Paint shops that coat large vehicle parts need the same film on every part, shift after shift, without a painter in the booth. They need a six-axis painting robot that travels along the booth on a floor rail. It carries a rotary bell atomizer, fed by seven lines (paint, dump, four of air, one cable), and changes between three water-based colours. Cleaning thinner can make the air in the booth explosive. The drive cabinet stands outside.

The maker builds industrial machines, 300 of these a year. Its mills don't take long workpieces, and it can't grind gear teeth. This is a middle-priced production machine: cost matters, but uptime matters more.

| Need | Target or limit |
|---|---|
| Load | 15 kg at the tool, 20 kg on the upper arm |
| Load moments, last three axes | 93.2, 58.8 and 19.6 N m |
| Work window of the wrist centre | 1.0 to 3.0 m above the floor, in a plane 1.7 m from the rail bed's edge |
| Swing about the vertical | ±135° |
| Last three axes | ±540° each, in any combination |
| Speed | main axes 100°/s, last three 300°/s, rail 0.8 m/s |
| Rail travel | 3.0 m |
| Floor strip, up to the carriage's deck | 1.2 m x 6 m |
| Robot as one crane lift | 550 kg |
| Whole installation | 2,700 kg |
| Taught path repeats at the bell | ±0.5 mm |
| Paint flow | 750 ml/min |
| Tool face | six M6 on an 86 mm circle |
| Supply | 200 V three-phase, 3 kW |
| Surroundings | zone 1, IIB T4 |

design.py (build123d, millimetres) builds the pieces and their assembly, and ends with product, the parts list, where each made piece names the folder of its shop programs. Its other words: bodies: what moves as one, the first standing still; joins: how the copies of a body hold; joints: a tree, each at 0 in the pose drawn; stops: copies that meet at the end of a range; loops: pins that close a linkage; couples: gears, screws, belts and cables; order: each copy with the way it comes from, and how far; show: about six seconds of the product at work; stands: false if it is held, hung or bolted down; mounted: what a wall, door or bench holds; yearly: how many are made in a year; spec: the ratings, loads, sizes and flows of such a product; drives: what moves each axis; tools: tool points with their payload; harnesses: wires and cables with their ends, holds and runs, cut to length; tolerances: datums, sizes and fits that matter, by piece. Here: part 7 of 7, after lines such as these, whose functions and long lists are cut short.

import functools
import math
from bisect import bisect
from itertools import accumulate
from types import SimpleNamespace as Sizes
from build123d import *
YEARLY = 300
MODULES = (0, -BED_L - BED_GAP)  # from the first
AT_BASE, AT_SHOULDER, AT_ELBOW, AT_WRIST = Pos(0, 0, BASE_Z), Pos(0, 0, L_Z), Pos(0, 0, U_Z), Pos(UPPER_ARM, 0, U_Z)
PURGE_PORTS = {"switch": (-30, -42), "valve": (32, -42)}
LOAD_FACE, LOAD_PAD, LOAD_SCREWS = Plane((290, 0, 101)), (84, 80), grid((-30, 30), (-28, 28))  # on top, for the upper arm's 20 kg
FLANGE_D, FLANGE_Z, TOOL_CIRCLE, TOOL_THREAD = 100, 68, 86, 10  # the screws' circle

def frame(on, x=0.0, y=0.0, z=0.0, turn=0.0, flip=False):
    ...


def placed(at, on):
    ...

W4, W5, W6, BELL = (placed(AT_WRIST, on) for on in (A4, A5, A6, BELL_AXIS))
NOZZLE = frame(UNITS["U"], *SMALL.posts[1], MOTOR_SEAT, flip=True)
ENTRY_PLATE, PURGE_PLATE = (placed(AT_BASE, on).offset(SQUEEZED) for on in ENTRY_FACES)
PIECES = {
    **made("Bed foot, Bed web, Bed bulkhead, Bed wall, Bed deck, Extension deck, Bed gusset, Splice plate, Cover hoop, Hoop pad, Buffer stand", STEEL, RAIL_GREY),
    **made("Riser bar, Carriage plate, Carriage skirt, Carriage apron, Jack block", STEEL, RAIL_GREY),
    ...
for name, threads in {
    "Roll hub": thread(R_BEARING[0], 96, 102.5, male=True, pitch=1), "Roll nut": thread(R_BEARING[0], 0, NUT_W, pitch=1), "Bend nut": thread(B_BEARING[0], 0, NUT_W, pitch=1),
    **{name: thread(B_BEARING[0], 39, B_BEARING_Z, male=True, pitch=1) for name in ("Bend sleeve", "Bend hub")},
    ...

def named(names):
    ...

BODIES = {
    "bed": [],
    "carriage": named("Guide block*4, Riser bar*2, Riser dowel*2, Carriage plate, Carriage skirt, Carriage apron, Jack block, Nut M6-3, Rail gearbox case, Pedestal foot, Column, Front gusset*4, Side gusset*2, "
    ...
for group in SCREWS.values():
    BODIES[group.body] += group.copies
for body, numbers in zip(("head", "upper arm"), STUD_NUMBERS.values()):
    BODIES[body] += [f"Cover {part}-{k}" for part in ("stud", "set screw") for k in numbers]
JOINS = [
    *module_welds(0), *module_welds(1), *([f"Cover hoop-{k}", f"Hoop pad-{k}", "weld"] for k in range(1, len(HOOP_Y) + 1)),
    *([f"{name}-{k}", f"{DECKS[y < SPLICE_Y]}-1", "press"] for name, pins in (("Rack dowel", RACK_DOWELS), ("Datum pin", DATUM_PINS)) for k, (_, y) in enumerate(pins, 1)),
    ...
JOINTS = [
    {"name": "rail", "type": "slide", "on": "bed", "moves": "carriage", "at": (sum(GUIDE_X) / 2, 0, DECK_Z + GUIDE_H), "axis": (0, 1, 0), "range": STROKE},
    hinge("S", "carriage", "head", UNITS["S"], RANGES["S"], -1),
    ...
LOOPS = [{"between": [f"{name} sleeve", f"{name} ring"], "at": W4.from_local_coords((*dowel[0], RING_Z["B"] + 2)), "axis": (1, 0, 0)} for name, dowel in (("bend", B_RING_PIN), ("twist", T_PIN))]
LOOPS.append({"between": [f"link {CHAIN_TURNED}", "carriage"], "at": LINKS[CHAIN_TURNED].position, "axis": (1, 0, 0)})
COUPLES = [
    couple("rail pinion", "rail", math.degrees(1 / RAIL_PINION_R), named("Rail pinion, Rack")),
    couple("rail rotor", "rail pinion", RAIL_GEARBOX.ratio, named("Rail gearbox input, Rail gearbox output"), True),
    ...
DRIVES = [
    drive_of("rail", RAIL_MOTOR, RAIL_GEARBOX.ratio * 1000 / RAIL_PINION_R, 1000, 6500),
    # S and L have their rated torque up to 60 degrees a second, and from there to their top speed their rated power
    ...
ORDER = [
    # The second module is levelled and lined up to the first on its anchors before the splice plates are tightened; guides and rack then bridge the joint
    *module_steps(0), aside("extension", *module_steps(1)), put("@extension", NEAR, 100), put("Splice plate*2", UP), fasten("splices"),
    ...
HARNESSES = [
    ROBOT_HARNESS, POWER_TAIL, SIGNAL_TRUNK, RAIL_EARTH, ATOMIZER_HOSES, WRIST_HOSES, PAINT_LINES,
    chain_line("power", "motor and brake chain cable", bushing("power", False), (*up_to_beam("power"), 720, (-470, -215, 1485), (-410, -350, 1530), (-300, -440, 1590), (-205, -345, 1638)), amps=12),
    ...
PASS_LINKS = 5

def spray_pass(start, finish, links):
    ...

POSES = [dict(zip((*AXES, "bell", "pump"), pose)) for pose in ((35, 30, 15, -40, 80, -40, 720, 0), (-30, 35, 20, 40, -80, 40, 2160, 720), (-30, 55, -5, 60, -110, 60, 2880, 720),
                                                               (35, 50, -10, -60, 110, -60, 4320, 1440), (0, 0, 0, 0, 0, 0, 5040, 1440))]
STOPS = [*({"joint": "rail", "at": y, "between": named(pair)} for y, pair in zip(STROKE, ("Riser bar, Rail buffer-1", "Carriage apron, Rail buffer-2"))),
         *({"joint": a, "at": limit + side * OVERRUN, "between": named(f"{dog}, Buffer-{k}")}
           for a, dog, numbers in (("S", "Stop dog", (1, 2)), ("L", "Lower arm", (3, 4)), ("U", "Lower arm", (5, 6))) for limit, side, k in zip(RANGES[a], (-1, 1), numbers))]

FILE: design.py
# The robot alone weighs 485 kg; carriage, pedestal, process equipment and atomizer are estimated at 680 kg, and each module of the rail at 590 kg.
product = {
    "name": "Six-axis painting robot on a floor rail",
    "yearly": YEARLY,
    "pieces": PIECES, "bodies": BODIES, "joins": JOINS, "joints": JOINTS, "stops": STOPS, "loops": LOOPS, "couples": COUPLES, "drives": DRIVES, "harnesses": HARNESSES, "order": ORDER,
    "tools": [{"on": "Tool flange-1", "at": W6.offset(FLANGE_Z).origin, "payload_kg": 15},
              {"on": "Upper arm-1", "at": placed(AT_ELBOW, LOAD_FACE).origin, "payload_kg": 20}],
    "stands": False, "mounted": named("Bed foot*2"),  # each on eight M16 anchors, which belong to the floor
    "tolerances": {"together": [["Carriage plate", "Riser bar"], ["Base", "Stop plate"], ["Elbow housing", "Upper arm"]]},  # their dowel holes are reamed with both pieces screwed together
    "spec": {"grams": 485000 + 680000 + 590000 * len(MODULES), "volts": 200, "watts": 3000, "mates": [["Tool flange-1", f"PCD {TOOL_CIRCLE}"]],
             "loads": [{"joint": axis, "newton_metres": moment} for axis, moment in zip("RBT", (93.2, 58.8, 19.6))],
             "flows": [{"of": "air", "bar": 0.3, "in": frame(NOZZLE, 0, 12, 11).origin, "out": frame(PURGE_PLATE, *PURGE_PORTS["valve"], 20).origin, "bore": 6}]},
    "show": [{"move": POSES[0], "seconds": 1.2}, *spray_pass(*POSES[:2], range(1, PASS_LINKS + 1)), {"move": POSES[2], "seconds": 0.7}, *spray_pass(*POSES[2:4], range(PASS_LINKS)[::-1]), {"move": POSES[4], "seconds": 1.2}],
}
